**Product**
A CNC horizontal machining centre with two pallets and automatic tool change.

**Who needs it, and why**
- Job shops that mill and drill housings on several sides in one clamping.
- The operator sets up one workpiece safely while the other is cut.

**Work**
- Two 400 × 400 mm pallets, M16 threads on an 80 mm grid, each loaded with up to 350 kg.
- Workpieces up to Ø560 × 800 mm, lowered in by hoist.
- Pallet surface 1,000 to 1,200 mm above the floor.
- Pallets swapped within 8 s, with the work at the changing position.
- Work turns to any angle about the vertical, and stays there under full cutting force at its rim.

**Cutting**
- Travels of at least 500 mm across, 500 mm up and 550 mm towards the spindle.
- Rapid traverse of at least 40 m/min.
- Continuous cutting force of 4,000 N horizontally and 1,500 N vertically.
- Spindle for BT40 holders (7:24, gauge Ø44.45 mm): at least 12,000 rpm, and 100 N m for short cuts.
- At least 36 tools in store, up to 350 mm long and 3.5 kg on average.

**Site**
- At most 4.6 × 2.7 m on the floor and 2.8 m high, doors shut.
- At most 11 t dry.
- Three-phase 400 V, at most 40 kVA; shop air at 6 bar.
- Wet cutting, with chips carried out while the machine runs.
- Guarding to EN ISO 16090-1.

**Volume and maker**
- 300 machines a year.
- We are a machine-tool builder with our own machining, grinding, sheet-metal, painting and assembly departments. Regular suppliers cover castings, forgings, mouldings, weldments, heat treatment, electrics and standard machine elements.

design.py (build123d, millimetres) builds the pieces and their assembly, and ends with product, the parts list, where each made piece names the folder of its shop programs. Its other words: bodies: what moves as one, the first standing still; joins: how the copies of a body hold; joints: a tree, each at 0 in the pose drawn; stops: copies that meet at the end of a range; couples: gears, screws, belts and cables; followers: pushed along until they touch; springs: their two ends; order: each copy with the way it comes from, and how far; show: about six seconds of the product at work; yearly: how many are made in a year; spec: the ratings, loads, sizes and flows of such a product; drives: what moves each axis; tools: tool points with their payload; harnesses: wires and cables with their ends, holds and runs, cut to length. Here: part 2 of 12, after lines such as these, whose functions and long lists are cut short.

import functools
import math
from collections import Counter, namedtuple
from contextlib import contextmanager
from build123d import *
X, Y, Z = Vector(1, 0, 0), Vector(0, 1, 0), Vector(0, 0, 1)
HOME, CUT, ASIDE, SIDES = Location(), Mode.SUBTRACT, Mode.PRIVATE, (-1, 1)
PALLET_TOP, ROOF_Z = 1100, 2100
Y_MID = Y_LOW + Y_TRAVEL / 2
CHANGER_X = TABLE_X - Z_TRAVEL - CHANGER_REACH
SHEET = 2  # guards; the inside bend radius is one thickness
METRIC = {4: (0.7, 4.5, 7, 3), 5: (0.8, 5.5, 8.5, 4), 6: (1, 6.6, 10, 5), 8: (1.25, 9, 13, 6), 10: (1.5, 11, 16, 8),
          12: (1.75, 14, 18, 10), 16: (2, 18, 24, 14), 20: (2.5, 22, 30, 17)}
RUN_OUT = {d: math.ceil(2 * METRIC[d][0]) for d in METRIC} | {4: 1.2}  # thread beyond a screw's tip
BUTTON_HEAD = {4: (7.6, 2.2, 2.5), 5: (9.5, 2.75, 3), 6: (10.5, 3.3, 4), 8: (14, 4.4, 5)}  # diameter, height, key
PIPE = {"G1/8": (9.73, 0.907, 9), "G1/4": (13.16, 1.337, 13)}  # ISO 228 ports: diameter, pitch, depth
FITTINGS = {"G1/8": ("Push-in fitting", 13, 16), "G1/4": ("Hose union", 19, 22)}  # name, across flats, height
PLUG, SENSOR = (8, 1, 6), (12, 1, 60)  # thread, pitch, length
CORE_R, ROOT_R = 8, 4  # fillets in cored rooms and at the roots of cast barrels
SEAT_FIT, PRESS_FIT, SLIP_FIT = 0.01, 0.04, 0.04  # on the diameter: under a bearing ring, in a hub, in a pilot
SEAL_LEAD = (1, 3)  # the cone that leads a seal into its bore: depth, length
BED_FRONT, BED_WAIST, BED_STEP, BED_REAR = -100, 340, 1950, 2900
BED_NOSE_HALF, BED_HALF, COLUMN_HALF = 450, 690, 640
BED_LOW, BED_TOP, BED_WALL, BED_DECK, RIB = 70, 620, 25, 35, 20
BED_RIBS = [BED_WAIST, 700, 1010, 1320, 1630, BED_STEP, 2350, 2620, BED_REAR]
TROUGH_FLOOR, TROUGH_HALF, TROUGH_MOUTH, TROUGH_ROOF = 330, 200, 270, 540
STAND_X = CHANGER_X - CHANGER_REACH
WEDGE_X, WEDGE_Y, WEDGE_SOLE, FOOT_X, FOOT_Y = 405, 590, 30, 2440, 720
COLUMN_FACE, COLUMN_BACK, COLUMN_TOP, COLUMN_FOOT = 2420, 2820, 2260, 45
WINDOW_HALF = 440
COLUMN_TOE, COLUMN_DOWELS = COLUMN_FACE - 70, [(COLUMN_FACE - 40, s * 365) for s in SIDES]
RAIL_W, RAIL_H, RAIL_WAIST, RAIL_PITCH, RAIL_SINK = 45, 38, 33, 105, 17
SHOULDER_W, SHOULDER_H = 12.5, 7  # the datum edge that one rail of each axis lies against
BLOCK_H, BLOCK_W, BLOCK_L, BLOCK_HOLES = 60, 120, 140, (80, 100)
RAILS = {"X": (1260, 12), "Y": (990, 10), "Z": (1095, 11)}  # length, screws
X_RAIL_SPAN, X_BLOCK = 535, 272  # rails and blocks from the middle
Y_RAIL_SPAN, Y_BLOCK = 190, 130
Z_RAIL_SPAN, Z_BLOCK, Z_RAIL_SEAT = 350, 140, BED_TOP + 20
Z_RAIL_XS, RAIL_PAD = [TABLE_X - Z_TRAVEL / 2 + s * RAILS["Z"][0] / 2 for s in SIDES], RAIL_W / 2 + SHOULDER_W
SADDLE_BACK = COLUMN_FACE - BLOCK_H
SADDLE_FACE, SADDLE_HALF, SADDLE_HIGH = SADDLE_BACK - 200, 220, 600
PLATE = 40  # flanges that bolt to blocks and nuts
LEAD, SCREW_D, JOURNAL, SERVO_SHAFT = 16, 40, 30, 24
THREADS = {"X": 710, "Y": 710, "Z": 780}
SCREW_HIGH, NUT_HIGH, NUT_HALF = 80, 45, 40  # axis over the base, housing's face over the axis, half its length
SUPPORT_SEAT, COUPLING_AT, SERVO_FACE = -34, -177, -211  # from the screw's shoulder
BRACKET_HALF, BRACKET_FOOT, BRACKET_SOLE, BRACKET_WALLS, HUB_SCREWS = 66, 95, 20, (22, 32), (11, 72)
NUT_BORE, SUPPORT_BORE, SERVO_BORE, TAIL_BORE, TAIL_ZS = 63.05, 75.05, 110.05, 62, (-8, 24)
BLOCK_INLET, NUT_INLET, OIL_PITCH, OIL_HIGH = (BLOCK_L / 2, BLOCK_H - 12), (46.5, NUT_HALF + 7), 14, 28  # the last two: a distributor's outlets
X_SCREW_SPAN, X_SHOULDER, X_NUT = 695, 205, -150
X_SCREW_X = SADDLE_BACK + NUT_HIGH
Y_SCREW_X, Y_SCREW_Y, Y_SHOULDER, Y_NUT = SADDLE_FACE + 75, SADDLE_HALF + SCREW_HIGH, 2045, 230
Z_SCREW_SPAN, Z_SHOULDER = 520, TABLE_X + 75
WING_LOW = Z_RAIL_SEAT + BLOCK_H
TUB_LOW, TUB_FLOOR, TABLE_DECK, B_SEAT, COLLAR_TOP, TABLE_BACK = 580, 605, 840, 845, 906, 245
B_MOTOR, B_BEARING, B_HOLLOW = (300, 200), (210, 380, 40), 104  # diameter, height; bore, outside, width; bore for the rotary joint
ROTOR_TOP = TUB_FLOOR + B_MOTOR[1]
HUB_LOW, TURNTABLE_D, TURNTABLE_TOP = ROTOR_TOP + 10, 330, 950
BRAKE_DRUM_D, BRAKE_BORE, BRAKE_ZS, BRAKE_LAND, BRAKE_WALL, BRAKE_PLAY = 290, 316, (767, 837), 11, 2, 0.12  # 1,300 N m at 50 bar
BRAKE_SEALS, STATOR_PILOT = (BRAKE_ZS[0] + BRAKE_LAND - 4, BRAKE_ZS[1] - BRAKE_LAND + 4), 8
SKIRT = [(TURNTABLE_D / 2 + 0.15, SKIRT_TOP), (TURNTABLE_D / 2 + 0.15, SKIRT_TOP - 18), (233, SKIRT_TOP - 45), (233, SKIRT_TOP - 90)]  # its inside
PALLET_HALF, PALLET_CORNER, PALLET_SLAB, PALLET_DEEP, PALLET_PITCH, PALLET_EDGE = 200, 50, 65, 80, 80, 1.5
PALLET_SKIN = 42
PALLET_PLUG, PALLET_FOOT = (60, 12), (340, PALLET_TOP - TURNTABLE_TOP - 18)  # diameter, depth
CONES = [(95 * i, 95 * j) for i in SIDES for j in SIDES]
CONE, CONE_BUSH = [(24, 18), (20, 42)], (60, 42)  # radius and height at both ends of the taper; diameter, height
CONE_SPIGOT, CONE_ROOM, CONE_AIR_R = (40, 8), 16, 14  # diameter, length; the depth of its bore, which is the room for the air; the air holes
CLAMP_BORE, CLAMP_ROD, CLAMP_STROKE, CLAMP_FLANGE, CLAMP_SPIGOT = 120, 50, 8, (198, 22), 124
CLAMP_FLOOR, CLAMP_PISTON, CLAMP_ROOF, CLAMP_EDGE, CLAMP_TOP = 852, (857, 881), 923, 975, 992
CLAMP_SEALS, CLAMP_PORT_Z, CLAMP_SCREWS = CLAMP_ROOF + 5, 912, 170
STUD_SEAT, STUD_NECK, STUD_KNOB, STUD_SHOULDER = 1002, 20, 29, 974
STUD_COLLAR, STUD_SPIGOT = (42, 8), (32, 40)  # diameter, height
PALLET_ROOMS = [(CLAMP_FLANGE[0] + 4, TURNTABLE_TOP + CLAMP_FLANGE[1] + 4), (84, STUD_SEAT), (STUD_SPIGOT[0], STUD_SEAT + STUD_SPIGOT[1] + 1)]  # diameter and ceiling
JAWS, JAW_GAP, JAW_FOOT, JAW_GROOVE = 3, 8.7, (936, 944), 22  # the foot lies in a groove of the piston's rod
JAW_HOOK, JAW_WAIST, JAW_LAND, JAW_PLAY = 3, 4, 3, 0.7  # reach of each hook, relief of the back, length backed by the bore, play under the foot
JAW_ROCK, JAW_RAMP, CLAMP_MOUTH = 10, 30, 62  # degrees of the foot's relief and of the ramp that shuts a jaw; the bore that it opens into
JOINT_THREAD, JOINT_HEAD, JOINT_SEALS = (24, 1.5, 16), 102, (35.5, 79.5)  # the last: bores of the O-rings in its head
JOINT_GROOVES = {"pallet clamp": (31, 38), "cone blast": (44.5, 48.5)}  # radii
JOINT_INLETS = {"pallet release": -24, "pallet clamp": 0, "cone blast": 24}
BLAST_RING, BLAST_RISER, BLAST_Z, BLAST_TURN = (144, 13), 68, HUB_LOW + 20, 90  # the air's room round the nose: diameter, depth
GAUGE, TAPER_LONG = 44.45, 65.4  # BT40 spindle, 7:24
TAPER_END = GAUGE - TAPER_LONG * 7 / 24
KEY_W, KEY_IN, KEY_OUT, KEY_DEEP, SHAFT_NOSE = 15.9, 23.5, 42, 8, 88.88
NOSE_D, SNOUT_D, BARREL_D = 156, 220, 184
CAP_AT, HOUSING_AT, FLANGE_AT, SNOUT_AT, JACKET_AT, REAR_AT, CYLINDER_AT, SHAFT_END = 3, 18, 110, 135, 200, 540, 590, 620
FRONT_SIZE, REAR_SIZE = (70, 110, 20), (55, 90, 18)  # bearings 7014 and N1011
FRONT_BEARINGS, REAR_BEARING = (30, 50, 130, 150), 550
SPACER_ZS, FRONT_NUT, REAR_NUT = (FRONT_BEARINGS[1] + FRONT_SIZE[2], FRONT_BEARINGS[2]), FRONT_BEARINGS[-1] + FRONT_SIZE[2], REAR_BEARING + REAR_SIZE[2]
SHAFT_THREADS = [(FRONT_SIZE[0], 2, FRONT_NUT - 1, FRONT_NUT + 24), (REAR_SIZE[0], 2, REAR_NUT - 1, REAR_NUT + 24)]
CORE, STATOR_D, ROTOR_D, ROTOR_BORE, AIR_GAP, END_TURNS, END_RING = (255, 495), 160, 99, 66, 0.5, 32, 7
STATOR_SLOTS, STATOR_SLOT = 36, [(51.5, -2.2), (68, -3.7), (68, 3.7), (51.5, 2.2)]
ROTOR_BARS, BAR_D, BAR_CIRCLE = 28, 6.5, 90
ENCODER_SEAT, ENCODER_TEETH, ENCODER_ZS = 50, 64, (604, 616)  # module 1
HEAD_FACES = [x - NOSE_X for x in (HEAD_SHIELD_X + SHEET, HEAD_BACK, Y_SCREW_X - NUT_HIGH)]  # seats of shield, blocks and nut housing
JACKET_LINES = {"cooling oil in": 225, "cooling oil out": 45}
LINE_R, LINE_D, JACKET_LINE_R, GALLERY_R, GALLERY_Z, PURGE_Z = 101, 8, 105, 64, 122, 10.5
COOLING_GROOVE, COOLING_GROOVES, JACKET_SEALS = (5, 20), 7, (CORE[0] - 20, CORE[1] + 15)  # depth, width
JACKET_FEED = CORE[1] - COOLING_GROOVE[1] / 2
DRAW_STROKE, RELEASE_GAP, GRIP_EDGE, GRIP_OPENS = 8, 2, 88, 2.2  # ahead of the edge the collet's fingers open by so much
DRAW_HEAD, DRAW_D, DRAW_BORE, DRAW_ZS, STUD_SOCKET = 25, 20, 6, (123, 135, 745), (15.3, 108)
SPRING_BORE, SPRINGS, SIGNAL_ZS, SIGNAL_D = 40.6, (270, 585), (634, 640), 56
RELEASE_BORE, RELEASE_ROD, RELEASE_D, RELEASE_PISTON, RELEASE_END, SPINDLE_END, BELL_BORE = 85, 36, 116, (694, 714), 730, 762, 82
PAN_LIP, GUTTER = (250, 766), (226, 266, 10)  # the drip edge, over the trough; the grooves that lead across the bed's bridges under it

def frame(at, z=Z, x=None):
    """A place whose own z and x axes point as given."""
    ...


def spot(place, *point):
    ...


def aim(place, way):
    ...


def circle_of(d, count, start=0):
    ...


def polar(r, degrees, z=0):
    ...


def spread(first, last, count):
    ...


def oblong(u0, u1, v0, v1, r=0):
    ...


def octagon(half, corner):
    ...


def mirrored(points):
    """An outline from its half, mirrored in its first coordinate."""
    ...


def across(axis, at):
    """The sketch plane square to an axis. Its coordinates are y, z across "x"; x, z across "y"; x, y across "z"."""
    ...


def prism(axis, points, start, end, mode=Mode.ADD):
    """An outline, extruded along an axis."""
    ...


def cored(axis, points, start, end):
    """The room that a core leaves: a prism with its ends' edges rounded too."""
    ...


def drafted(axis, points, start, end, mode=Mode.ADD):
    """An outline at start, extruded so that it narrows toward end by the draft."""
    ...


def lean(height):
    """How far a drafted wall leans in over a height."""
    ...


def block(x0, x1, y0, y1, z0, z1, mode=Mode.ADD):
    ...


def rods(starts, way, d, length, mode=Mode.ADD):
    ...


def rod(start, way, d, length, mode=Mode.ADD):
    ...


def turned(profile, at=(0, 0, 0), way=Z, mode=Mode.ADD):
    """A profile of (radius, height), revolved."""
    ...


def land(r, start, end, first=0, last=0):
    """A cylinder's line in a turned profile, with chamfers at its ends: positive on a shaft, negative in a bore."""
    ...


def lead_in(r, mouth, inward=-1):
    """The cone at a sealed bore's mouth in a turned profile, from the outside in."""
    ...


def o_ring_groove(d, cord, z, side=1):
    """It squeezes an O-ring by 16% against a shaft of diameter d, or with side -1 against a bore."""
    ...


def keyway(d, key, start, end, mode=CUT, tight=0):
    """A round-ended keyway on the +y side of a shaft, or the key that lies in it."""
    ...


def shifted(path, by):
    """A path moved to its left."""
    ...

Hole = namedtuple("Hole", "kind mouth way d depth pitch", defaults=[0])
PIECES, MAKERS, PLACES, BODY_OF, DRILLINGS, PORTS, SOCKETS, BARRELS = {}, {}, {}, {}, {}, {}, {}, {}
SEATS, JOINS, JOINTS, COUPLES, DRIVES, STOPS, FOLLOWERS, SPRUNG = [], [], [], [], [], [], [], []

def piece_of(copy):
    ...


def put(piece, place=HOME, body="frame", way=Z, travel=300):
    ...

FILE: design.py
def fit_sensor(piece, base, face, way, wall):
    """A threaded sensor that looks along way from face. wall: where the metal of base begins and ends behind that face."""
    drill(piece_of(base), "tap", [Vector(face) - way * wall[1]], way, SENSOR[0], wall[1] - wall[0] + 1, SENSOR[1])
    return put(piece, PLACES[base] * frame(face, way), BODY_OF[base], aim(PLACES[base], -way), wall[1] + 2)


def drill(piece, kind, mouths, way, d, depth, pitch=0):
    """Holes that no screw calls for, in the piece's frame. kind: clear, counterbore, ream, tap, or seat, which ends in the drill's point."""
    pitch = pitch or (METRIC[d][0] if kind == "tap" else 0)
    DRILLINGS.setdefault(piece, []).extend(Hole(kind, Vector(mouth), way, d, depth, pitch) for mouth in mouths)


def pierce(copy, mouth, way, d, depth=10):
    """A plain hole, placed in the machine's frame."""
    back = PLACES[copy].inverse()
    drill(piece_of(copy), "clear", [spot(back, *mouth)], aim(back, way), d, depth)


def port(name, piece, size, mouth, way, bore, depth):
    """A pipe thread and the drilling behind it. PORTS keeps it for its hose."""
    d, pitch, deep = PIPE[size]
    drill(piece, "tap", [mouth], way, d, deep, pitch)
    drill(piece, "clear", [mouth], way, bore, depth)
    PORTS[name] = (f"{piece}-1", Vector(mouth), way, size)


def port_point(name, inside=0):
    """Where a port lies in the machine."""
    copy, mouth, way, _ = PORTS[name]
    return spot(PLACES[copy], *(mouth + way * inside))


def holes_of(piece):
    """The drilled holes of a piece, in its own frame."""
    holes = list(DRILLINGS.get(piece, []))
    for seat in SEATS:
        pitch, clear, head, _ = METRIC[seat.d]
        cuts = [(seat.base, "tap", seat.grip, seat.d, seat.length - seat.grip + RUN_OUT[seat.d])]
        cuts += [(copy, "clear", 0, clear, seat.grip) for copy in (seat.top, *seat.through)]
        cuts += [(seat.top, "counterbore", -seat.sink, head + 1 + (seat.d > 6), seat.sink)] * bool(seat.sink)
        for copy, kind, start, d, depth in cuts:
            if piece_of(copy) == piece:
                back = PLACES[copy].inverse()
                holes += [Hole(kind, spot(back, *(point + seat.way * start)), aim(back, seat.way), d, depth, pitch * (kind == "tap")) for point in seat.points]
    return list({(hole.kind, hole.d, *(round(v, 1) + 0.0 for v in hole.mouth)): hole for hole in holes}.values())


def screw_holes(piece):
    """Drills, counterbores, reams and taps all holes of a piece."""
    holes = holes_of(piece)
    for wanted in ("counterbore", "clear", "ream", "tap"):
        cutters = [Solid.make_cylinder(hole.d / 2, hole.depth, Plane(hole.mouth, z_dir=hole.way)) for hole in holes if hole.kind == wanted]
        if cutters:
            add(cutters, mode=CUT)
    for kind, mouth, way, d, depth, _ in holes:
        if kind == "seat":
            turned([(0, 0), *land(d / 2, 0, depth), (0, depth + 0.3 * d)], mouth, way, CUT)


def joint(name, kind, on, moves, at, axis, span=None, **more):
    JOINTS.append({"name": name, "type": kind, "on": on, "moves": moves, "at": at, "axis": axis, **({"range": span} if span else {}), **more})


def drive(name, by, rated, peak, speed, **more):
    DRIVES.append({"joint": name, "by": by, "rated": rated, "peak": peak, "speed": speed, "brake": False, **more})


def sprung(copy, on, start, body, end):
    """A spring between two heights on its own z axis."""
    SPRUNG.append({"copy": copy, "from": [on, spot(PLACES[copy], 0, 0, start)], "to": [body, spot(PLACES[copy], 0, 0, end)]})


def thread(male, d, pitch, start, end):
    return {"male": male, "d": d, "pitch": pitch, "from": start, "to": end}


def thread_on_z(male, d, pitch, start, end):
    return thread(male, d, pitch, [0, 0, start], [0, 0, end])


def copies(piece):
    shape = MAKERS[piece]()
    return [place * shape for copy, place in PLACES.items() if piece_of(copy) == piece]


# ======== Screws, seals and small standard parts


def make_o_ring(bore, cord):
    with BuildPart() as seal:
        Torus((bore + cord) / 2, cord / 2)
    return seal.part


def make_cap_screw(d, length):
    _, _, head, key = METRIC[d]
    with BuildPart() as screw:
        turned([(0, -length), (d / 2, -length), (d / 2, 0), (head / 2, 0), (head / 2, 0.9 * d), (head / 2 - 0.1 * d, d), (0, d)])
        prism("z", circle_of(key / math.cos(math.pi / 6), 6), d / 2, d, CUT)
    return screw.part


def make_button_screw(d, length):
    head, high, key = BUTTON_HEAD[d]
    with BuildPart() as screw:
        turned([(0, -length), (d / 2, -length), (d / 2, 0), (head / 2, 0), (head / 2, 0.25 * high), (0.22 * head, high), (0, high)])
        prism("z", circle_of(key / math.cos(math.pi / 6), 6), 0.3 * high, high, CUT)
    return screw.part


def make_set_screw(d, length):
    with BuildPart() as screw:
        turned([(0, -length), *land(d / 2, -length, 0, 0.15 * d), (0, 0)])
        prism("z", circle_of(d / 2 / math.cos(math.pi / 6), 6), -min(d, length) / 2, 0, CUT)
    return screw.part


def make_lock_nut(size, d, start, end):
    with BuildPart() as nut:
        turned([(size / 2, start), *land(d / 2, start, end, 1, 1), (size / 2, end)])
        with Locations((0, 0, (start + end) / 2)), PolarLocations(d / 2, 4):  # for a hook spanner
            Box(5, 6, end - start, mode=CUT)
    return nut.part


def make_ball(d):
    with BuildPart() as ball:
        Sphere(d / 2)
    return ball.part


def make_key(d, key, start, end):
    with BuildPart() as feather:
        keyway(d, key, start, end, Mode.ADD, 0.02)
    return feather.part


def make_disc_springs(d, bore, thick, packs, start, end, nested=2):
    """Packs of nested discs, face to face."""
    pitch, lip = (end - start) / packs, 0.5
    outer, inner = [(d / 2 - lip, start)], [(d / 2 - lip, start)]
    for k in range(packs):
        low, high = start + k * pitch, start + (k + 1) * pitch
        seated, raised = (low, low + nested * thick), (high - nested * thick, high)
        outer += [(d / 2, z) for z in (raised if k % 2 else seated)] + [(bore / 2 + lip, high)] * (1 - k % 2)
        inner += [(bore / 2, z) for z in (seated if k % 2 else raised)] + [(d / 2 - lip, high)] * (k % 2)
    with BuildPart() as stack:
        turned(list(dict.fromkeys((r, round(z, 4)) for r, z in outer + inner[::-1])))
    return stack.part


def make_sensor():
    """It looks along z from z = 0, and has an M12 plug behind."""
    d, _, long = SENSOR
    with BuildPart() as sensor:
        turned([(0, 0), *land(d / 2, 0, 14 - long, 0.5), *land(d / 2 - 1, 14 - long, 10 - long), *land(d / 2, 10 - long, -long), *land(4.1, -long, 6 - long), (0, 6 - long)])
    return sensor.part


def make_hose_fitting(size):
    """Its stud points to -z. The large one has a swivel nut for a hose's tail, the small one a collet for 6 mm tube."""
    (d, _, deep), (_, flats, high) = PIPE[size], FITTINGS[size]
    hexagon = circle_of(flats / math.cos(math.pi / 6), 6)
    with BuildPart() as fitting:
        turned([(0, 2 - deep), *land(d / 2, 2 - deep, 0, 0.8), *land(0.42 * flats, 0, high, 0, 0.8), (0, high)])
        prism("z", hexagon, 0, 6)
        if size == "G1/4":
            prism("z", hexagon, 9, high - 3)
        rod((0, 0, -deep), Z, 6, deep + high, CUT)
    return fitting.part


def make_oil_distributor():
    """It lies on z = 0 along x, with six metering outlets and the inlet on top."""
    with BuildPart() as distributor:
        prism("z", oblong(-62, 62, -10, 10, 2), 0, 16)
        for x in spread(-3 * OIL_PITCH, 3 * OIL_PITCH, 7):
            prism("z", [(x + u, v) for u, v in circle_of(11.5, 6)], 16, OIL_HIGH)
            rod((x, 0, OIL_HIGH), -Z, 4, 10, CUT)
        screw_holes("Oil distributor")
    return distributor.part


# ======== Guides and feed drives


def rail_section(play=0):
    w, n, h = RAIL_W / 2 + play, RAIL_WAIST / 2 + play, RAIL_H
    return mirrored([(w, -play), (w, 0.45 * h), (n, 0.58 * h), (n, 0.68 * h), (w, 0.8 * h - 2 * play), (w, h + play)])


def make_rail(axis):
    with BuildPart() as rail:
        prism("x", rail_section(), -RAILS[axis][0] / 2, RAILS[axis][0] / 2)
        screw_holes(f"{axis} rail")
    return rail.part


def make_guide_block():
    with BuildPart() as carriage:
        prism("x", mirrored([(42, 9.5), (42, BLOCK_H - 22), (BLOCK_W / 2, BLOCK_H - 22), (BLOCK_W / 2, BLOCK_H)]), -51, 51)
        block(-BLOCK_L / 2, BLOCK_L / 2, -41, 41, 9.5, BLOCK_H - 3)  # end caps and wipers
        for s in SIDES:  # oil inlets
            rod((s * BLOCK_INLET[0], 0, BLOCK_INLET[1]), X * -s, 6, 8, CUT)
        prism("x", rail_section(0.1), -BLOCK_L, BLOCK_L, CUT)
        screw_holes("Guide block")
    return carriage.part


def make_ball_screw(axis):
    long = THREADS[axis]
    with BuildPart() as screw:
        turned([(0, -125), (SERVO_SHAFT / 2, -125), (SERVO_SHAFT / 2, -90), (JOURNAL / 2, -90), (JOURNAL / 2, 0), (SCREW_D / 2, 0),
                (SCREW_D / 2, long), (JOURNAL / 2, long), (JOURNAL / 2, long + 21), (0, long + 21)])
    return screw.part


def make_ball_nut():
    with BuildPart() as nut:
        rod((0, 0, NUT_HALF), Z, 93, 14)
        block(-50, 50, -35, 35, 0, 100, Mode.INTERSECT)
        rod((0, 0, NUT_HALF), -Z, 63, 91)
        rod((0, 0, -100), Z, SCREW_D + 0.1, 200, CUT)
        for s in SIDES:  # oil inlets
            rod((s * NUT_INLET[0], 0, NUT_INLET[1]), X * -s, 6, 8, CUT)
        screw_holes("Ball nut")
    return nut.part


def make_nut_housing():
    with BuildPart() as housing:
        prism("z", mirrored([(35, -NUT_HIGH), (55, -25), (55, NUT_HIGH)]), -NUT_HALF, NUT_HALF)
        rod((0, 0, -NUT_HALF), Z, NUT_BORE, 2 * NUT_HALF, CUT)  # nut housing 40
        screw_holes("Nut housing")
    return housing.part


def make_drive_bracket(drilled=True):
    sole, room = BRACKET_SOLE - SCREW_HIGH, BRACKET_HALF - 14
    section = [(BRACKET_FOOT, -SCREW_HIGH), (BRACKET_FOOT - lean(BRACKET_SOLE), sole), (BRACKET_HALF + lean(BRACKET_HALF - sole), sole, 3), (BRACKET_HALF, BRACKET_HALF, 6)]
    with BuildPart() as bracket:
        prism("z", mirrored(section), SERVO_FACE, SUPPORT_SEAT)
        drafted("y", oblong(-room, room, SERVO_FACE + BRACKET_WALLS[0], SUPPORT_SEAT - BRACKET_WALLS[1], 8), BRACKET_HALF, -room, CUT)  # for lock nut and coupling
        if drilled:
            rod((0, 0, SUPPORT_SEAT), -Z, SUPPORT_BORE, BRACKET_WALLS[1] + 4, CUT)  # FK30 pilot
            rod((0, 0, SERVO_FACE), Z, SERVO_BORE, 8, CUT)  # servo 130 input
            rod((0, 0, SERVO_FACE), Z, SUPPORT_BORE, BRACKET_WALLS[0] + 4, CUT)
            screw_holes("Drive bracket")
    return bracket.part


def make_tail_block():
    sole = BRACKET_SOLE - SCREW_HIGH
    with BuildPart() as tail:
        prism("z", mirrored([(75, -SCREW_HIGH), (75, sole), (39, sole, 11), (39, 39, 20)]), *TAIL_ZS)
        turned(oblong(0, TAIL_BORE / 2, *TAIL_ZS), mode=CUT)  # housing seat 6206, floating
        screw_holes("Tail block")
    return tail.part


def make_support_housing():
    with BuildPart() as housing:
        rod((0, 0, SUPPORT_SEAT), Z, 117, 32)
        block(-46.5, 46.5, -46.5, 46.5, -100, 0, Mode.INTERSECT)
        rod((0, 0, SUPPORT_SEAT), -Z, 75, 30)
        rod((0, 0, 0), -Z, 45.1, 100, CUT)
        rod((0, 0, 0), -Z, TAIL_BORE, 9, CUT)  # for the buffer
        screw_holes("Support housing")
    return housing.part


def make_coupling():
    """It comes with a clamp screw across the slit of each hub."""
    clamp_screw = make_cap_screw(8, 20)
    waves = [(r, 31 + 5.25 * k + z) for k in range(4) for r, z in ((33, 1.3), (24, 1.3), (24, 3.9), (33, 3.9))]
    with BuildPart() as coupling:
        turned([(SERVO_SHAFT / 2, 0), (33, 0), *waves, (33, 83), (SERVO_SHAFT / 2, 83), (SERVO_SHAFT / 2, 52), (21, 52), (21, 31), (SERVO_SHAFT / 2, 31)])
        for z in HUB_SCREWS:
            block(-0.5, 0.5, 0, 33, z - 11, z + 11, CUT)
            rod((8, 21, z), X, 15, 25, CUT)
            add(frame((8, 21, z), X) * clamp_screw)
    return coupling.part


def servo_sockets(square, long):
    """For power and for the encoder."""
    return [(0, 0.65 * square, z) for z in (-0.5 * long, 0.36 * square - long)]


def make_servo_case(name, square, long, spigot, shaft):
    """Flange face on z = 0, body toward -z, plugs toward +y."""
    half, flange, cap = square / 2, 12 if square > 100 else 8, 0.2 * square
    with BuildPart() as case:
        prism("z", octagon(half, 5), -flange, 0)
        prism("z", octagon(half, 0.31 * square), cap - long, -flange)
        rod((0, 0, -long), Z, 0.7 * square, cap)  # encoder
        rod((0, 0, 0), Z, spigot, flange / 2)
        for _, y, z in servo_sockets(square, long):
            block(-0.15 * square, 0.15 * square, half, y, z - 14, z + 14)
        rod((0, 0, flange), -Z, shaft + 0.2, 0.8 * long, CUT)
        screw_holes(name)
    return case.part


def make_plain_shaft(d, start, end):
    with BuildPart() as shaft:
        turned([(0, start), (d / 2, start), (d / 2, end - 0.5), (d / 2 - 0.5, end), (0, end)])
    return shaft.part


# ======== Bed, column, saddle


def make_bed(drilled=True):
    plan = [(BED_FRONT, -BED_NOSE_HALF, 30), (BED_WAIST, -BED_NOSE_HALF, 30), (BED_WAIST, -BED_HALF, 20), (BED_STEP - 60, -BED_HALF, 40),
            (BED_STEP, -COLUMN_HALF, 40), (BED_REAR, -COLUMN_HALF, 20)]
    low, high = BED_LOW + BED_WALL, BED_TOP - BED_DECK
    bridges = [(STAND_X - 120, STAND_X + 120), (CHANGER_X - 130, CHANGER_X + 130), (COLUMN_FACE - 90, BED_REAR)]  # over the trough, under stand, changer and column

    def flare(top):
        """The trough's sloping mouth, up to a height."""
        knee = TROUGH_ROOF - 20
        return mirrored([(TROUGH_HALF + (TROUGH_MOUTH - TROUGH_HALF) * (z - knee) / (BED_TOP - knee), z, 12) for z in (knee - 30, top)])

    with BuildPart() as bed:
        prism("z", plan + [(x, -y, r) for x, y, r in reversed(plan)], BED_LOW, BED_TOP)
        prism("x", oblong(-TROUGH_HALF, TROUGH_HALF, TROUGH_FLOOR, TROUGH_ROOF, 6), BED_FRONT + BED_WALL, BED_REAR, CUT)
        edges = [BED_FRONT + BED_WALL, *[x for bridge in bridges for x in bridge]]
        add([cored("x", flare(BED_TOP + 30), *edges[k:k + 2]) for k in (0, 2, 4)], mode=CUT)
        vaults = [*[(x0 + BED_WALL, x1 - BED_WALL) for x0, x1 in bridges[:2]], (BED_RIBS[-3] + RIB / 2, BED_RIBS[-2] - RIB / 2), (BED_RIBS[-2] + RIB / 2, BED_REAR - BED_WALL)]
        cells, core_holes = [cored("x", flare(high), *xs) for xs in vaults], []  # the bridges are cored out between their ribs
        for x0, x1 in zip([BED_FRONT, *BED_RIBS], BED_RIBS):
            half = BED_NOSE_HALF if x1 <= BED_WAIST else BED_HALF if x1 < BED_STEP else COLUMN_HALF
            start, end, middle = x0 + RIB / 2 + 15 * (x0 <= BED_WAIST), x1 - RIB / 2 - 15 * (x1 == BED_REAR), (x0 + x1) / 2
            web = half - BED_WALL if x1 <= BED_WAIST else Z_RAIL_SPAN - BED_WALL / 2  # a web runs under each Z rail
            cell = [(TROUGH_HALF + BED_WALL, low, 12), (web, low, 12), (web, high, 12), (TROUGH_MOUTH + 6, high, 12), (TROUGH_HALF + BED_WALL, TROUGH_ROOF - 28, 12)]
            cells.append(cored("z", oblong(start, end, -TROUGH_HALF, TROUGH_HALF, 15), BED_LOW - 2 * CORE_R, TROUGH_FLOOR - BED_WALL))
            for s in SIDES:
                cells.append(cored("x", [(s * y, z, r) for y, z, r in cell], start, end))
                if x1 == BED_STEP:  # the room follows the step in the side wall
                    stepped = [(start, web + BED_WALL), (end, web + BED_WALL), (end, half - BED_WALL), (end - 60, BED_HALF - BED_WALL), (start, BED_HALF - BED_WALL)]
                    cells.append(cored("z", [(x, s * y, 12) for x, y in stepped], low, high))
                elif x1 > BED_WAIST:
                    cells.append(cored("x", oblong(s * (web + BED_WALL), s * (half - BED_WALL), low, high, 12), start, end))
                core_holes.append(rods([(middle, s * BED_HALF, 330)], Y * -s, 150, BED_HALF - web + 1, ASIDE))  # also for lifting bars
                core_holes.append(rods([(middle, s * (half + TROUGH_HALF) / 2, BED_LOW)], Z, 140, BED_WALL + 1, ASIDE))
        add(cells, mode=CUT)
        add(core_holes, mode=CUT)
        block(*Z_RAIL_XS, -Z_RAIL_SPAN - RAIL_PAD, -Z_RAIL_SPAN - RAIL_W / 2, BED_TOP, Z_RAIL_SEAT + SHOULDER_H)
        for s in SIDES:
            block(*Z_RAIL_XS, s * (Z_RAIL_SPAN - RAIL_PAD), s * (Z_RAIL_SPAN + RAIL_PAD), BED_TOP, Z_RAIL_SEAT)
            lug = [(FOOT_X - 110, s * COLUMN_HALF), (FOOT_X - 55, s * (FOOT_Y + 55), 40), (FOOT_X + 55, s * (FOOT_Y + 55), 40), (FOOT_X + 110, s * COLUMN_HALF)]
            prism("z", lug, BED_LOW + 30, BED_LOW + 110)
            block(BED_WAIST + 15, WEDGE_X + 60, s * (WEDGE_Y - 50), s * (BED_HALF - 15), BED_LOW, BED_LOW + 175)
            prism("y", oblong(BED_WAIST - 10, WEDGE_X + 38, BED_LOW + WEDGE_SOLE, BED_LOW + 155, 10), s * (WEDGE_Y - 30), s * BED_HALF, CUT)  # key room over the wedge's screw
        inner, outer, deep = GUTTER
        for x0, x1 in bridges[:2]:
            add([prism("x", [(s * inner, BED_TOP), (s * (inner + deep), BED_TOP - deep), (s * (outer - deep), BED_TOP - deep), (s * outer, BED_TOP)], x0 - 20, x1 + 20, ASIDE) for s in SIDES], mode=CUT)
        if drilled:
            screw_holes("Bed")
    return bed.part


def make_levelling_wedge():
    with BuildPart() as wedge:
        prism("z", oblong(-60, 60, -100, 100, 15), 0, 25)
        block(-52, 52, -90, 90, 25, 48)
        prism("z", oblong(-60, 60, -100, 100, 15), 48, BED_LOW)
        prism("y", [(x, 36 + z) for x, z in circle_of(22, 6)], -112, -90)
        screw_holes("Levelling wedge")
    return wedge.part


def make_levelling_foot(pad, stud, high):
    with BuildPart() as foot:
        turned([(0, 0), (pad / 2, 0), (pad / 2, 0.8 * stud), (stud, 1.3 * stud), (stud / 2, 1.3 * stud), (stud / 2, high - 14), (0, high - 14)])
        prism("z", circle_of(0.8 * stud, 6), high - 14, high)
    return foot.part


def make_column(drilled=True):
    face, back, skin = COLUMN_FACE, COLUMN_BACK, 24
    floor = X_SCREW_X + SCREW_HIGH
    with BuildPart() as column:
        prism("x", mirrored([(COLUMN_HALF, BED_TOP), (COLUMN_HALF, COLUMN_TOP - 70), (COLUMN_HALF - 70, COLUMN_TOP)]), face, back)
        block(COLUMN_TOE, BED_REAR - 10, -COLUMN_HALF, COLUMN_HALF, BED_TOP, BED_TOP + COLUMN_FOOT)
        prism("x", oblong(-WINDOW_HALF, WINDOW_HALF, Y_MID - WINDOW_HALF, Y_MID + WINDOW_HALF, 40), face, back, CUT)
        block(face, floor, -COLUMN_HALF, COLUMN_HALF, BED_TOP + COLUMN_FOOT, Y_MID - X_SCREW_SPAN + 100, CUT)  # seats of the X drives
        block(face, floor, -COLUMN_HALF, COLUMN_HALF, Y_MID + X_SCREW_SPAN - 100, COLUMN_TOP, CUT)
        for s in SIDES:
            for z0, z1 in ((Y_MID - WINDOW_HALF, Y_MID - RIB / 2), (Y_MID + RIB / 2, Y_MID + WINDOW_HALF)):  # cells of the uprights
                add(cored("z", oblong(face + skin, back - skin, s * (WINDOW_HALF + skin), s * (COLUMN_HALF - skin - 6), 12), z0, z1), mode=CUT)
                rod((back, s * (WINDOW_HALF + COLUMN_HALF) / 2, (z0 + z1) / 2), -X, 100, skin + 1, CUT)
            near, step_z, far = Y_MID + s * (WINDOW_HALF + skin), Y_MID + s * (X_SCREW_SPAN - 125), Y_MID + s * (X_SCREW_SPAN + 75)
            cell = [(face + 35, near, 12), (back - skin, near, 12), (back - skin, far, 12), (floor + 32, far, 12), (floor + 32, step_z, 12), (face + 35, step_z, 12)]
            for y in (-390, 0, 390):  # cells of the beams
                add(cored("y", cell, y - 185, y + 185), mode=CUT)
                rod((back, y, (near + far) / 2), -X, 170, skin + 1, CUT)
        datum = Y_MID - X_RAIL_SPAN - RAIL_W / 2
        block(face - SHOULDER_H, face, -COLUMN_HALF, COLUMN_HALF, datum - SHOULDER_W, datum)
        if drilled:
            screw_holes("Column")
    return column.part


def make_saddle(drilled=True):
    face, back, low, high = SADDLE_FACE, SADDLE_BACK, Y_MID - SADDLE_HIGH, Y_MID + SADDLE_HIGH
    with BuildPart() as saddle:
        block(face, back, -SADDLE_HALF, SADDLE_HALF, low, high)
        prism("x", oblong(-140, 140, Y_MID - 425, Y_MID + 425, 20), face, back, CUT)
        for s in SIDES:
            block(back - PLATE, back, -X_BLOCK - 60, X_BLOCK + 60, Y_MID + s * (X_RAIL_SPAN - 65), Y_MID + s * SADDLE_HIGH)
            block(back - PLATE, back, X_NUT - NUT_HALF, X_NUT + NUT_HALF, Y_MID + s * SADDLE_HIGH, Y_MID + s * (X_SCREW_SPAN + 55))
            add(cored("x", oblong(-135, 135, Y_MID + s * 450, Y_MID + s * (SADDLE_HIGH - 25), 15), face - 2 * CORE_R, back - 25), mode=CUT)
            for z in spread(Y_MID - 300, Y_MID + 300, 4):  # pockets, open to the window
                add(cored("y", oblong(face + 35, back - 20, z - 90, z + 90, 15), s * 120, s * (SADDLE_HALF - 30)), mode=CUT)
        tower = [(SADDLE_HALF, high), (SADDLE_HALF, Y_SHOULDER - SERVO_FACE), (SADDLE_HALF - 35, Y_SHOULDER - SERVO_FACE), (SADDLE_HALF - 130, high)]
        prism("x", tower, Y_SCREW_X - BRACKET_FOOT, Y_SCREW_X + BRACKET_FOOT)
        datum = Y_RAIL_SPAN - RAIL_W / 2
        block(face - SHOULDER_H, face, datum - SHOULDER_W, datum, *[Y_MID + s * RAILS["Y"][0] / 2 for s in SIDES])
        block(Y_SCREW_X - 65, Y_SCREW_X + 65, 0, SADDLE_HALF - 30, high, Y_SHOULDER - SERVO_FACE, CUT)
        if drilled:
            screw_holes("Saddle")
    return saddle.part


# ======== Rotary table and pallets, about the B axis

PALLET_LEDGE = octagon(PALLET_HALF - 10, PALLET_CORNER - 18)  # the fork lifts here


def make_table_body(drilled=True):
    nut_seat, collar, bore, seat = BED_TOP + SCREW_HIGH + NUT_HIGH, 215, BRAKE_BORE / 2, B_BEARING[1] / 2
    pilot, mouth = TUB_FLOOR + STATOR_PILOT, lead_in(bore, BRAKE_ZS[1])[::-1] if drilled else [(bore, BRAKE_ZS[1])]
    with BuildPart() as body:
        drafted("z", oblong(-210, 210, -Z_RAIL_SPAN - 68, Z_RAIL_SPAN + 68, 12), WING_LOW, WING_LOW + 60)
        drafted("z", oblong(-270, TABLE_BACK, -240, 240, 30), WING_LOW, TABLE_DECK)
        turned([(0, TUB_LOW), (180, TUB_LOW), (180 + lean(WING_LOW - TUB_LOW), WING_LOW), (collar, TABLE_DECK), (collar - lean(COLLAR_TOP - TABLE_DECK), COLLAR_TOP), (0, COLLAR_TOP)])
        for s in SIDES:
            arm = [(400, WING_LOW), (430, WING_LOW), (460, nut_seat), (Z_SCREW_SPAN + 55, nut_seat), (Z_SCREW_SPAN + 55, nut_seat + PLATE),
                   (425, nut_seat + PLATE), (412, WING_LOW + 60), (400, WING_LOW + 60)]
            prism("x", [(s * y, z) for y, z in arm], -NUT_HALF, NUT_HALF)
        turned([(0, TUB_FLOOR), *land((B_MOTOR[0] + SLIP_FIT) / 2, TUB_FLOOR, pilot), *land(bore, pilot, WING_LOW + 25), (collar, WING_LOW + 25, 12), (collar, ROTOR_TOP - 10, 12),
                (bore + 18, ROTOR_TOP - 10, 12), (bore + 18, BRAKE_ZS[0] - 2, 4), (bore, BRAKE_ZS[0] - 2), *mouth,
                *land(seat, BRAKE_ZS[1], COLLAR_TOP), (0, COLLAR_TOP)], mode=CUT)
        rod((0, 0, TUB_LOW), Z, B_HOLLOW, TUB_FLOOR - TUB_LOW, CUT)
        if drilled:
            screw_holes("Table body")
    return body.part


def make_table_motor_stator():
    r, high = B_MOTOR[0] / 2, BRAKE_ZS[0] - 2 - TUB_FLOOR
    with BuildPart() as stator:
        turned([(52, 0), (r, 0), (r, high), (120.1, high), (120.1, 40), (52, 40)])
        screw_holes("Table motor stator")
    return stator.part


def make_drilled_ring(name, bore, d, start, end):
    with BuildPart() as part:
        turned(oblong(bore / 2, d / 2, start, end))
        screw_holes(name)
    return part.part


def make_slewing_ring(name, size, outer):
    """One ring of a crossed roller bearing, with its V race."""
    bore, d, wide = size
    race = (bore + d) / 4 + 0.05 * outer
    edge = d / 2 if outer else bore / 2
    with BuildPart() as part:
        turned([(edge, 0), (race, 0), (race, wide / 2 - 6), (race + 6, wide / 2), (race, wide / 2 + 6), (race, wide), (edge, wide)])
        screw_holes(name)
    return part.part


def make_turntable():
    seat, hub, rim = B_SEAT + B_BEARING[2], (B_BEARING[0] - SLIP_FIT) / 2, TURNTABLE_D / 2
    ring_floor, stroke_end = TURNTABLE_TOP - BLAST_RING[1], CLAMP_PISTON[1] + CLAMP_STROKE
    with BuildPart() as table:
        turned([(0, HUB_LOW), *land(hub, HUB_LOW, seat, 2), *land(140, seat, seat + 3), *land(rim, seat + 3, TURNTABLE_TOP, 1, 0.5),
                *land(BLAST_RING[0] / 2, TURNTABLE_TOP, ring_floor), *lead_in(CLAMP_SPIGOT / 2, ring_floor), (CLAMP_SPIGOT / 2, stroke_end + 6),
                *land(CLAMP_BORE / 2, stroke_end, CLAMP_FLOOR), (0, CLAMP_FLOOR)])
        rods([(x, y, TURNTABLE_TOP) for x, y in CONES], -Z, CONE_SPIGOT[0], CONE_ROOM, CUT)
        screw_holes("Turntable")
    return table.part


def make_brake_drum():
    """It is centred on the turntable's hub."""
    rim, low, high = BRAKE_DRUM_D / 2, BRAKE_ZS[0] + 3, BRAKE_ZS[1] - 3
    with BuildPart() as drum:
        turned([(B_HOLLOW / 2, ROTOR_TOP), *land(rim - 20, ROTOR_TOP, low), *land(rim, low, high, 1, 1), *land(B_BEARING[0] / 2, high, HUB_LOW, -1), (B_HOLLOW / 2, HUB_LOW)])
        screw_holes("Brake drum")
    return drum.part


def make_brake_sleeve():
    """Oil between its two O-rings squeezes the thin wall onto the drum. Released, it stays clear of a drum that is 35 K warmer."""
    (low, high), bore, r = BRAKE_ZS, (BRAKE_DRUM_D + BRAKE_PLAY) / 2, (BRAKE_BORE - SLIP_FIT) / 2
    with BuildPart() as sleeve:
        turned([*land(bore, B_SEAT - 2, low, -1, -1), *land(r, low, high, 1), *land(B_BEARING[1] / 2 - 0.5, high, B_SEAT), *land(r, B_SEAT, B_SEAT - 2)])
        turned(oblong(bore + BRAKE_WALL, r, low + BRAKE_LAND, high - BRAKE_LAND), mode=CUT)
        for z in BRAKE_SEALS:
            o_ring_groove(BRAKE_BORE, 3, z, -1)
        screw_holes("Brake sleeve")
    return sleeve.part


def make_table_seal():
    shaft, bore = TURNTABLE_D / 2, B_BEARING[1] / 2
    with BuildPart() as seal:
        turned([(bore + 0.1, 0), (bore + 0.1, 16), (bore - 3, 16), (bore - 3, 3), (shaft + 6, 3), (shaft + 4, 14), (shaft - 0.3, 12), (shaft + 3, 0)])
    return seal.part


def make_table_skirt():
    outside = shifted(SKIRT, SHEET)
    with BuildPart() as skirt:
        turned([SKIRT[0], (*SKIRT[1], 4 + SHEET), (*SKIRT[2], 4), SKIRT[3], outside[3], (*outside[2], 4 + SHEET), (*outside[1], 4), outside[0]])
        screw_holes("Table skirt")
    return skirt.part

def make_clamp_piston():
    """Double acting. The jaws hang under the knob on its rod."""
    (low, high), (foot, knob) = CLAMP_PISTON, JAW_FOOT
    with BuildPart() as piston:
        turned([(0, low), *land((CLAMP_BORE - 0.08) / 2, low, high, 1, 1), *land((CLAMP_ROD - SLIP_FIT) / 2, high, foot - SEAL_LEAD[1]), ((CLAMP_ROD - SLIP_FIT) / 2 - SEAL_LEAD[0], foot),
                *land(JAW_GROOVE / 2, foot, knob), *land(STUD_KNOB / 2, knob, knob + 10, 0, 1), (0, knob + 10)])
        o_ring_groove(CLAMP_BORE, 3, (low + high) / 2, -1)
        screw_holes("Clamp piston")
    return piston.part


def jaw_section():
    """The foot hooks under the piston's knob, the head over the stud's shoulder; the nose's bore backs both. The foot is relieved, so that the jaw rocks open on it."""
    back, inside, hook = (CLAMP_ROD - 0.08) / 2, STUD_KNOB / 2 + 0.5, STUD_KNOB / 2 - JAW_HOOK
    (low, foot), head, top = JAW_FOOT, CLAMP_EDGE - JAW_LAND, STUD_SHOULDER + 8
    rock, ramp = (math.tan(math.radians(degrees)) for degrees in (JAW_ROCK, JAW_RAMP))
    sole, heel = low + JAW_PLAY, hook + (foot - low) * rock
    shoulder = [(r, STUD_SHOULDER + STUD_NECK / 2 - r) for r in (hook, inside)]
    return [*land(back, sole + (back - heel) * rock, foot), *land(back - JAW_WAIST, foot + JAW_WAIST, head - JAW_WAIST * ramp), *land(back, head, top, 0, 1),
            (inside, top), (hook, top - 4.5), *shoulder, (inside, foot), (hook, foot), (heel, sole)]


def make_clamp_jaw():
    """One of three that are cut from a ring; it lies toward +x."""
    with BuildPart() as jaw:
        turned(jaw_section())
        apex = JAW_GAP / 2 / math.sin(math.pi / JAWS)
        sector = [(apex, 0), *[tuple(polar(2 * CLAMP_ROD, s * 180 / JAWS) + X * apex)[:2] for s in SIDES]]
        prism("z", sector, JAW_FOOT[0], CLAMP_TOP, Mode.INTERSECT)
    return jaw.part


def make_clamp_nose():
    """It shuts the cylinder. Its bore holds the jaws in; above its edge they give way. Its skirt ends the piston's stroke, and its flange covers the air's room."""
    low, high, spigot = TURNTABLE_TOP, TURNTABLE_TOP + CLAMP_FLANGE[1], (CLAMP_SPIGOT - SLIP_FIT) / 2
    ramp, stop, skirt = (CLAMP_MOUTH - CLAMP_ROD) / 2 * math.tan(math.radians(JAW_RAMP)), CLAMP_PISTON[1] + CLAMP_STROKE, CLAMP_BORE / 2 - 2
    with BuildPart() as nose:
        turned([*land(CLAMP_ROD / 2, CLAMP_EDGE, CLAMP_ROOF), *land(skirt - 6, CLAMP_ROOF, stop), *land(skirt, stop, CLAMP_ROOF - 2, 1), *land(spigot, CLAMP_ROOF - 2, low, 1),
                *land(CLAMP_FLANGE[0] / 2, low, high, 0, 1), *land(39, high, CLAMP_TOP, 0, 3), *land(CLAMP_MOUTH / 2, CLAMP_TOP, CLAMP_EDGE + ramp)])
        o_ring_groove(CLAMP_ROD, 4, CLAMP_SEALS)
        o_ring_groove(CLAMP_SPIGOT, 3, CLAMP_SEALS, -1)
        screw_holes("Clamp nose")
    return nose.part


def make_pallet_stud():
    neck, knob, collar, top = STUD_NECK / 2, STUD_KNOB / 2, STUD_SEAT - STUD_COLLAR[1], STUD_SEAT + STUD_SPIGOT[1]
    with BuildPart() as stud:
        turned([(0, STUD_SHOULDER - 12), *land(knob, STUD_SHOULDER - 12, STUD_SHOULDER + neck - knob, 2), (neck, STUD_SHOULDER), (neck, collar),
                *land(STUD_COLLAR[0] / 2, collar, STUD_SEAT), *land((STUD_SPIGOT[0] - SLIP_FIT) / 2, STUD_SEAT, top, 0, 1), (0, top)])
        screw_holes("Pallet stud")
    return stud.part


def make_joint_housing():
    """It hangs under the table body, with its three unions toward +x."""
    inlet = make_hose_fitting("G1/4")
    with BuildPart() as housing:
        turned([(0, TUB_LOW - 38), *land(48, TUB_LOW - 38, TUB_LOW - 10), *land(75, TUB_LOW - 10, TUB_LOW), *land(40, TUB_LOW, ROTOR_TOP - 12), *land(20.05, ROTOR_TOP - 12, TUB_FLOOR),
                (0, TUB_FLOOR)])
        block(30, 49, -48, 48, TUB_LOW - 38, TUB_LOW - 10, CUT)
        for y in JOINT_INLETS.values():
            rod((30, y, TUB_LOW - 25), -X, 6, 20, CUT)
            add(frame((30, y, TUB_LOW - 25), X, Z) * inlet)
        screw_holes("Rotary joint housing")
    return housing.part


def make_joint_rotor():
    """The releasing oil leaves through its threaded spigot, the clamping oil and the air through grooves in its head, with an O-ring between each two."""
    size, _, long = JOINT_THREAD
    with BuildPart() as rotor:
        turned([*land(20, TUB_FLOOR + 1, HUB_LOW - 20), *land(JOINT_HEAD / 2, HUB_LOW - 20, HUB_LOW), *land(size / 2, HUB_LOW, HUB_LOW + long), *land(4, HUB_LOW + long, TUB_FLOOR + 1)])
        for radii in JOINT_GROOVES.values():
            turned(oblong(*radii, HUB_LOW - 4, HUB_LOW), mode=CUT)
        for bore in JOINT_SEALS:
            turned(oblong(bore / 2 - 0.5, bore / 2 + 3.5, HUB_LOW - 2.4, HUB_LOW), mode=CUT)
    return rotor.part


def make_cone():
    """Its spigot places it. The pallet's bush is centred by the taper, and seats on the collar."""
    (d, long), top = CONE_SPIGOT, CONE[1][1]
    with BuildPart() as cone:
        turned([(0, -long), *land(d / 2 + SEAT_FIT, -long, 0, 1), *land(CONE_BUSH[0] / 2 - 0.5, 0, CONE[0][1], 0.5, 0.5), *CONE, (0, top)])
        screw_holes("Cone")
    return cone.part


def make_cone_bush():
    """In its cone's frame."""
    (wide, low), (narrow, high) = CONE
    mouth = PALLET_TOP - TURNTABLE_TOP - PALLET_FOOT[1]
    taper = [(wide + (narrow - wide) * (z - low) / (high - low), z) for z in (high + 3, mouth)]
    with BuildPart() as bush:
        turned([(0, high + 3), *taper, *land((CONE_BUSH[0] - SEAT_FIT) / 2, mouth, mouth + CONE_BUSH[1], 0.5, 1), (0, mouth + CONE_BUSH[1])])
        screw_holes("Cone bush")
    return bush.part


def pallet_pockets():
    """The hollows cast into a pallet's underside: between the cones, over them and in the corners. Four ribs carry the stud's pull to the cones."""
    shapes = [[(20, 0, 20), (72, -52, 10), (148, -52, 10), (148, 52, 10), (72, 52, 10)], oblong(72, 118, 72, 118, 23), [(160, 84, 5), (160, 160, 15), (84, 160, 5), (127, 127, 40)]]
    for _ in range(4):
        shapes = [[(-v, u, r) for u, v, r in points] for points in shapes]
        for points in shapes:
            drafted("z", points, -PALLET_FOOT[1] - 5, -PALLET_SKIN, CUT)


def make_pallet():
    """Its top lies on z = 0."""
    with BuildPart() as pallet:
        prism("z", octagon(PALLET_HALF, PALLET_CORNER), -PALLET_SLAB, 0)
        chamfer(pallet.edges().group_by(Axis.Z)[-1], PALLET_EDGE)
        prism("z", PALLET_LEDGE, -PALLET_DEEP, -PALLET_SLAB)
        rod((0, 0, 0), -Z, *PALLET_FOOT)
        pallet_pockets()
        rod((0, 0, 0), -Z, *PALLET_PLUG, CUT)
        rods([(x, y, -PALLET_FOOT[1]) for x, y in CONES], Z, *CONE_BUSH, CUT)
        for d, ceiling in PALLET_ROOMS:
            rod((0, 0, ceiling - PALLET_TOP), -Z, d, PALLET_SLAB, CUT)
        screw_holes("Pallet")
    return pallet.part


def make_pallet_plug():
    d, deep = PALLET_PLUG
    with BuildPart() as plug:
        turned([(0, -deep), *land(d / 2 + PRESS_FIT, -deep, 0, 1, 1), (0, 0)])
        screw_holes("Pallet plug")
    return plug.part


# ======== Head and spindle, along z from the nose face; their x is the machine's y


def head_bore(relieved=True):
    """A cone leads the jacket's O-rings in, and a relief takes them past the oil holes."""
    r = BARREL_D / 2
    relief = [*lead_in(r, JACKET_FEED - 5)[::-1], *lead_in(r, JACKET_FEED + 5, 1)]
    return [*([*lead_in(r, SNOUT_AT, 1), *relief] if relieved else [(r, SNOUT_AT)]), (r, CYLINDER_AT)]


def make_head(drilled=True):
    front, back, ear = HEAD_FACES
    flange = [(-255, -190, 12), (255, -190, 12), (255, 66, 20), (Y_SCREW_Y + 55, Y_NUT - NUT_HALF), (Y_SCREW_Y + 55, Y_NUT + NUT_HALF), (200, Y_NUT + NUT_HALF, 12), (153, 190, 12), (-255, 190, 12)]
    with BuildPart() as head:
        turned([(0, SNOUT_AT), (SNOUT_D / 2, SNOUT_AT), (SNOUT_D / 2 + lean(front - SNOUT_AT), front), (0, front)])
        drafted("z", oblong(-126, 126, -126, 126, 20), back, front)
        drafted("z", flange, back, back - PLATE)
        drafted("z", octagon(118, 62), back, CYLINDER_AT)
        drafted("z", oblong(Y_SCREW_Y - 55, Y_SCREW_Y + 55, Y_NUT - NUT_HALF, Y_NUT + NUT_HALF), back, ear)
        flange_faces = head.faces().filter_by(Axis.Z).filter_by_position(Axis.Z, back - PLATE - 1, back + 1)
        fillet([edge for face in flange_faces for root in face.inner_wires() for edge in root.edges()], ROOT_R)
        turned([(0, SNOUT_AT), *head_bore(drilled), (0, CYLINDER_AT)], mode=CUT)
        if drilled:
            screw_holes("Head")
    return head.part


def make_spindle_shaft():
    guide, free, edge = (DRAW_HEAD + 0.1) / 2, DRAW_HEAD / 2 + GRIP_OPENS, GRIP_EDGE

    def seat(shoulder, d, pitch, start, end):
        """A bearing seat, a relief and the lock nut's thread."""
        return [*land((d + SEAT_FIT) / 2, shoulder, start - 2 * pitch), *land(d / 2 - 1.5, start - 2 * pitch, start), *land(d / 2, start, end, 0, 1.5)]

    with BuildPart() as shaft:
        turned([(GAUGE / 2, 0), *land(SHAFT_NOSE / 2, 0, FRONT_BEARINGS[0], 1), *seat(FRONT_BEARINGS[0], *SHAFT_THREADS[0]),
                *land((ROTOR_BORE + 2 * PRESS_FIT) / 2, SHAFT_THREADS[0][3], CORE[1] + 15, 0, 1), *land(31, CORE[1] + 15, REAR_BEARING), *seat(REAR_BEARING, *SHAFT_THREADS[1]),
                *land((ENCODER_SEAT + PRESS_FIT) / 2, SHAFT_THREADS[1][3], SHAFT_END, 0, 1),
                *land(SPRING_BORE / 2, SHAFT_END, SPRINGS[0], -1), *land((DRAW_D + 0.5) / 2, SPRINGS[0], DRAW_ZS[1]), *land(guide, DRAW_ZS[1], edge),
                *land(free, edge - 1.5, edge - 10), (guide, edge - 10), (guide, TAPER_LONG + 1), (TAPER_END / 2, TAPER_LONG)])
        block(-SHAFT_NOSE, SHAFT_NOSE, -KEY_W / 2, KEY_W / 2, 0, KEY_DEEP, CUT)
        screw_holes("Spindle shaft")
    return shaft.part


def make_drive_key():
    with BuildPart() as key:
        prism("z", oblong(KEY_IN, KEY_OUT, -KEY_W / 2, KEY_W / 2, 3), -KEY_DEEP, KEY_DEEP)
        screw_holes("Drive key")
    return key.part


def make_nose_housing():
    with BuildPart() as housing:
        turned([*land(NOSE_D / 2, HOUSING_AT, FLANGE_AT, 2), *land(SNOUT_D / 2, FLANGE_AT, SNOUT_AT, 1), *land((BARREL_D - SLIP_FIT) / 2, SNOUT_AT, JACKET_AT, 0, 1),
                *land(FRONT_SIZE[1] / 2, JACKET_AT, HOUSING_AT, -1, -1)])  # housing seat 7014
        screw_holes("Nose housing")
    return housing.part


def make_nose_cap():
    gap, end = SHAFT_NOSE / 2 + 0.3, FRONT_BEARINGS[0]
    with BuildPart() as cap:
        turned([*land(75, CAP_AT, HOUSING_AT, 3), *land((FRONT_SIZE[1] - SLIP_FIT) / 2, HOUSING_AT, end, 0, 0.5), *land(48, end, end - 4), *land(gap, end - 4, CAP_AT)])
        turned(oblong(gap, 48, PURGE_Z - 2.5, PURGE_Z + 2.5), mode=CUT)  # purge air
        screw_holes("Nose cap")
    return cap.part


def make_motor_jacket():
    """Its spigot abuts the front bearings. Cooling oil runs from one flat round the grooves to the other."""
    r, (deep, wide) = (BARREL_D - SLIP_FIT) / 2, COOLING_GROOVE
    with BuildPart() as jacket:
        turned([*land((FRONT_SIZE[1] - SLIP_FIT) / 2, FRONT_NUT, JACKET_AT, 0.5), *land(r, JACKET_AT, REAR_AT, 1, 1), *land(STATOR_D / 2, REAR_AT, CORE[0], -1),
                *land(STATOR_D / 2 - 2, CORE[0], JACKET_AT + 10), *land(ROTOR_D / 2 + 1, JACKET_AT + 10, FRONT_NUT)])
        for z in spread(CORE[0], CORE[1] - wide, COOLING_GROOVES):
            turned(oblong(r - deep, r, z, z + wide), mode=CUT)
        with Locations((0, 0, sum(CORE) / 2)), PolarLocations(r, 2, JACKET_LINES["cooling oil out"]):
            Box(2 * (deep - 1), BARREL_D / 2, CORE[1] - CORE[0] - wide, mode=CUT)
        for z in JACKET_SEALS:
            o_ring_groove(BARREL_D, 3, z, -1)
        screw_holes("Motor jacket")
    return jacket.part


def make_stator_core():
    with BuildPart() as core:
        with BuildSketch(across("z", CORE[0])):
            Circle((STATOR_D + 2 * PRESS_FIT) / 2)
            Circle(ROTOR_D / 2 + AIR_GAP, mode=CUT)
            with PolarLocations(0, STATOR_SLOTS):
                Polygon(*STATOR_SLOT, align=None, mode=CUT)
            with PolarLocations(ROTOR_D / 2 + 1, STATOR_SLOTS):
                Rectangle(4, 2.4, mode=CUT)
        extrude(amount=CORE[1] - CORE[0])
    return core.part


def make_stator_winding():
    """Three phases and four poles, in star."""
    with BuildPart() as winding:
        with BuildSketch(across("z", CORE[0] - 2)):
            with PolarLocations(0, STATOR_SLOTS):
                Polygon(*STATOR_SLOT, align=None)
        extrude(amount=CORE[1] - CORE[0] + 4)
        for z, s in zip(CORE, SIDES):
            turned([(51, z + 2 * s), (75, z + 2 * s, 4), (75, z + s * END_TURNS, 8), (53, z + s * END_TURNS, 8)])
    return winding.part


def make_rotor_core():
    with BuildPart() as core:
        turned(oblong(ROTOR_BORE / 2, ROTOR_D / 2, *CORE))
        rods([(x, y, CORE[0]) for x, y in circle_of(BAR_CIRCLE, ROTOR_BARS)], Z, BAR_D, CORE[1] - CORE[0], CUT)
    return core.part


def make_rotor_cage():
    inner, outer = BAR_CIRCLE / 2 - 10, BAR_CIRCLE / 2 + 4
    with BuildPart() as cage:
        rods([(x, y, CORE[0]) for x, y in circle_of(BAR_CIRCLE, ROTOR_BARS)], Z, BAR_D, CORE[1] - CORE[0])
        for z, s in zip(CORE, SIDES):
            turned([(inner, z), (outer, z), (outer - 0.5, z + s * END_RING), (inner + 0.5, z + s * END_RING)])
    return cage.part


def make_rear_housing():
    front = REAR_AT - 6
    with BuildPart() as housing:
        turned([*land((STATOR_D - SLIP_FIT) / 2, front, REAR_AT, 1), *land(BARREL_D / 2 - 0.2, REAR_AT, REAR_AT + 10, 0, 0.5), *land(79, REAR_AT + 10, CYLINDER_AT, 0, 1),
                *land(REAR_SIZE[1] / 2, CYLINDER_AT, REAR_BEARING, -1), *land(BELL_BORE / 2, REAR_BEARING, front)])
        screw_holes("Rear housing")
    return housing.part
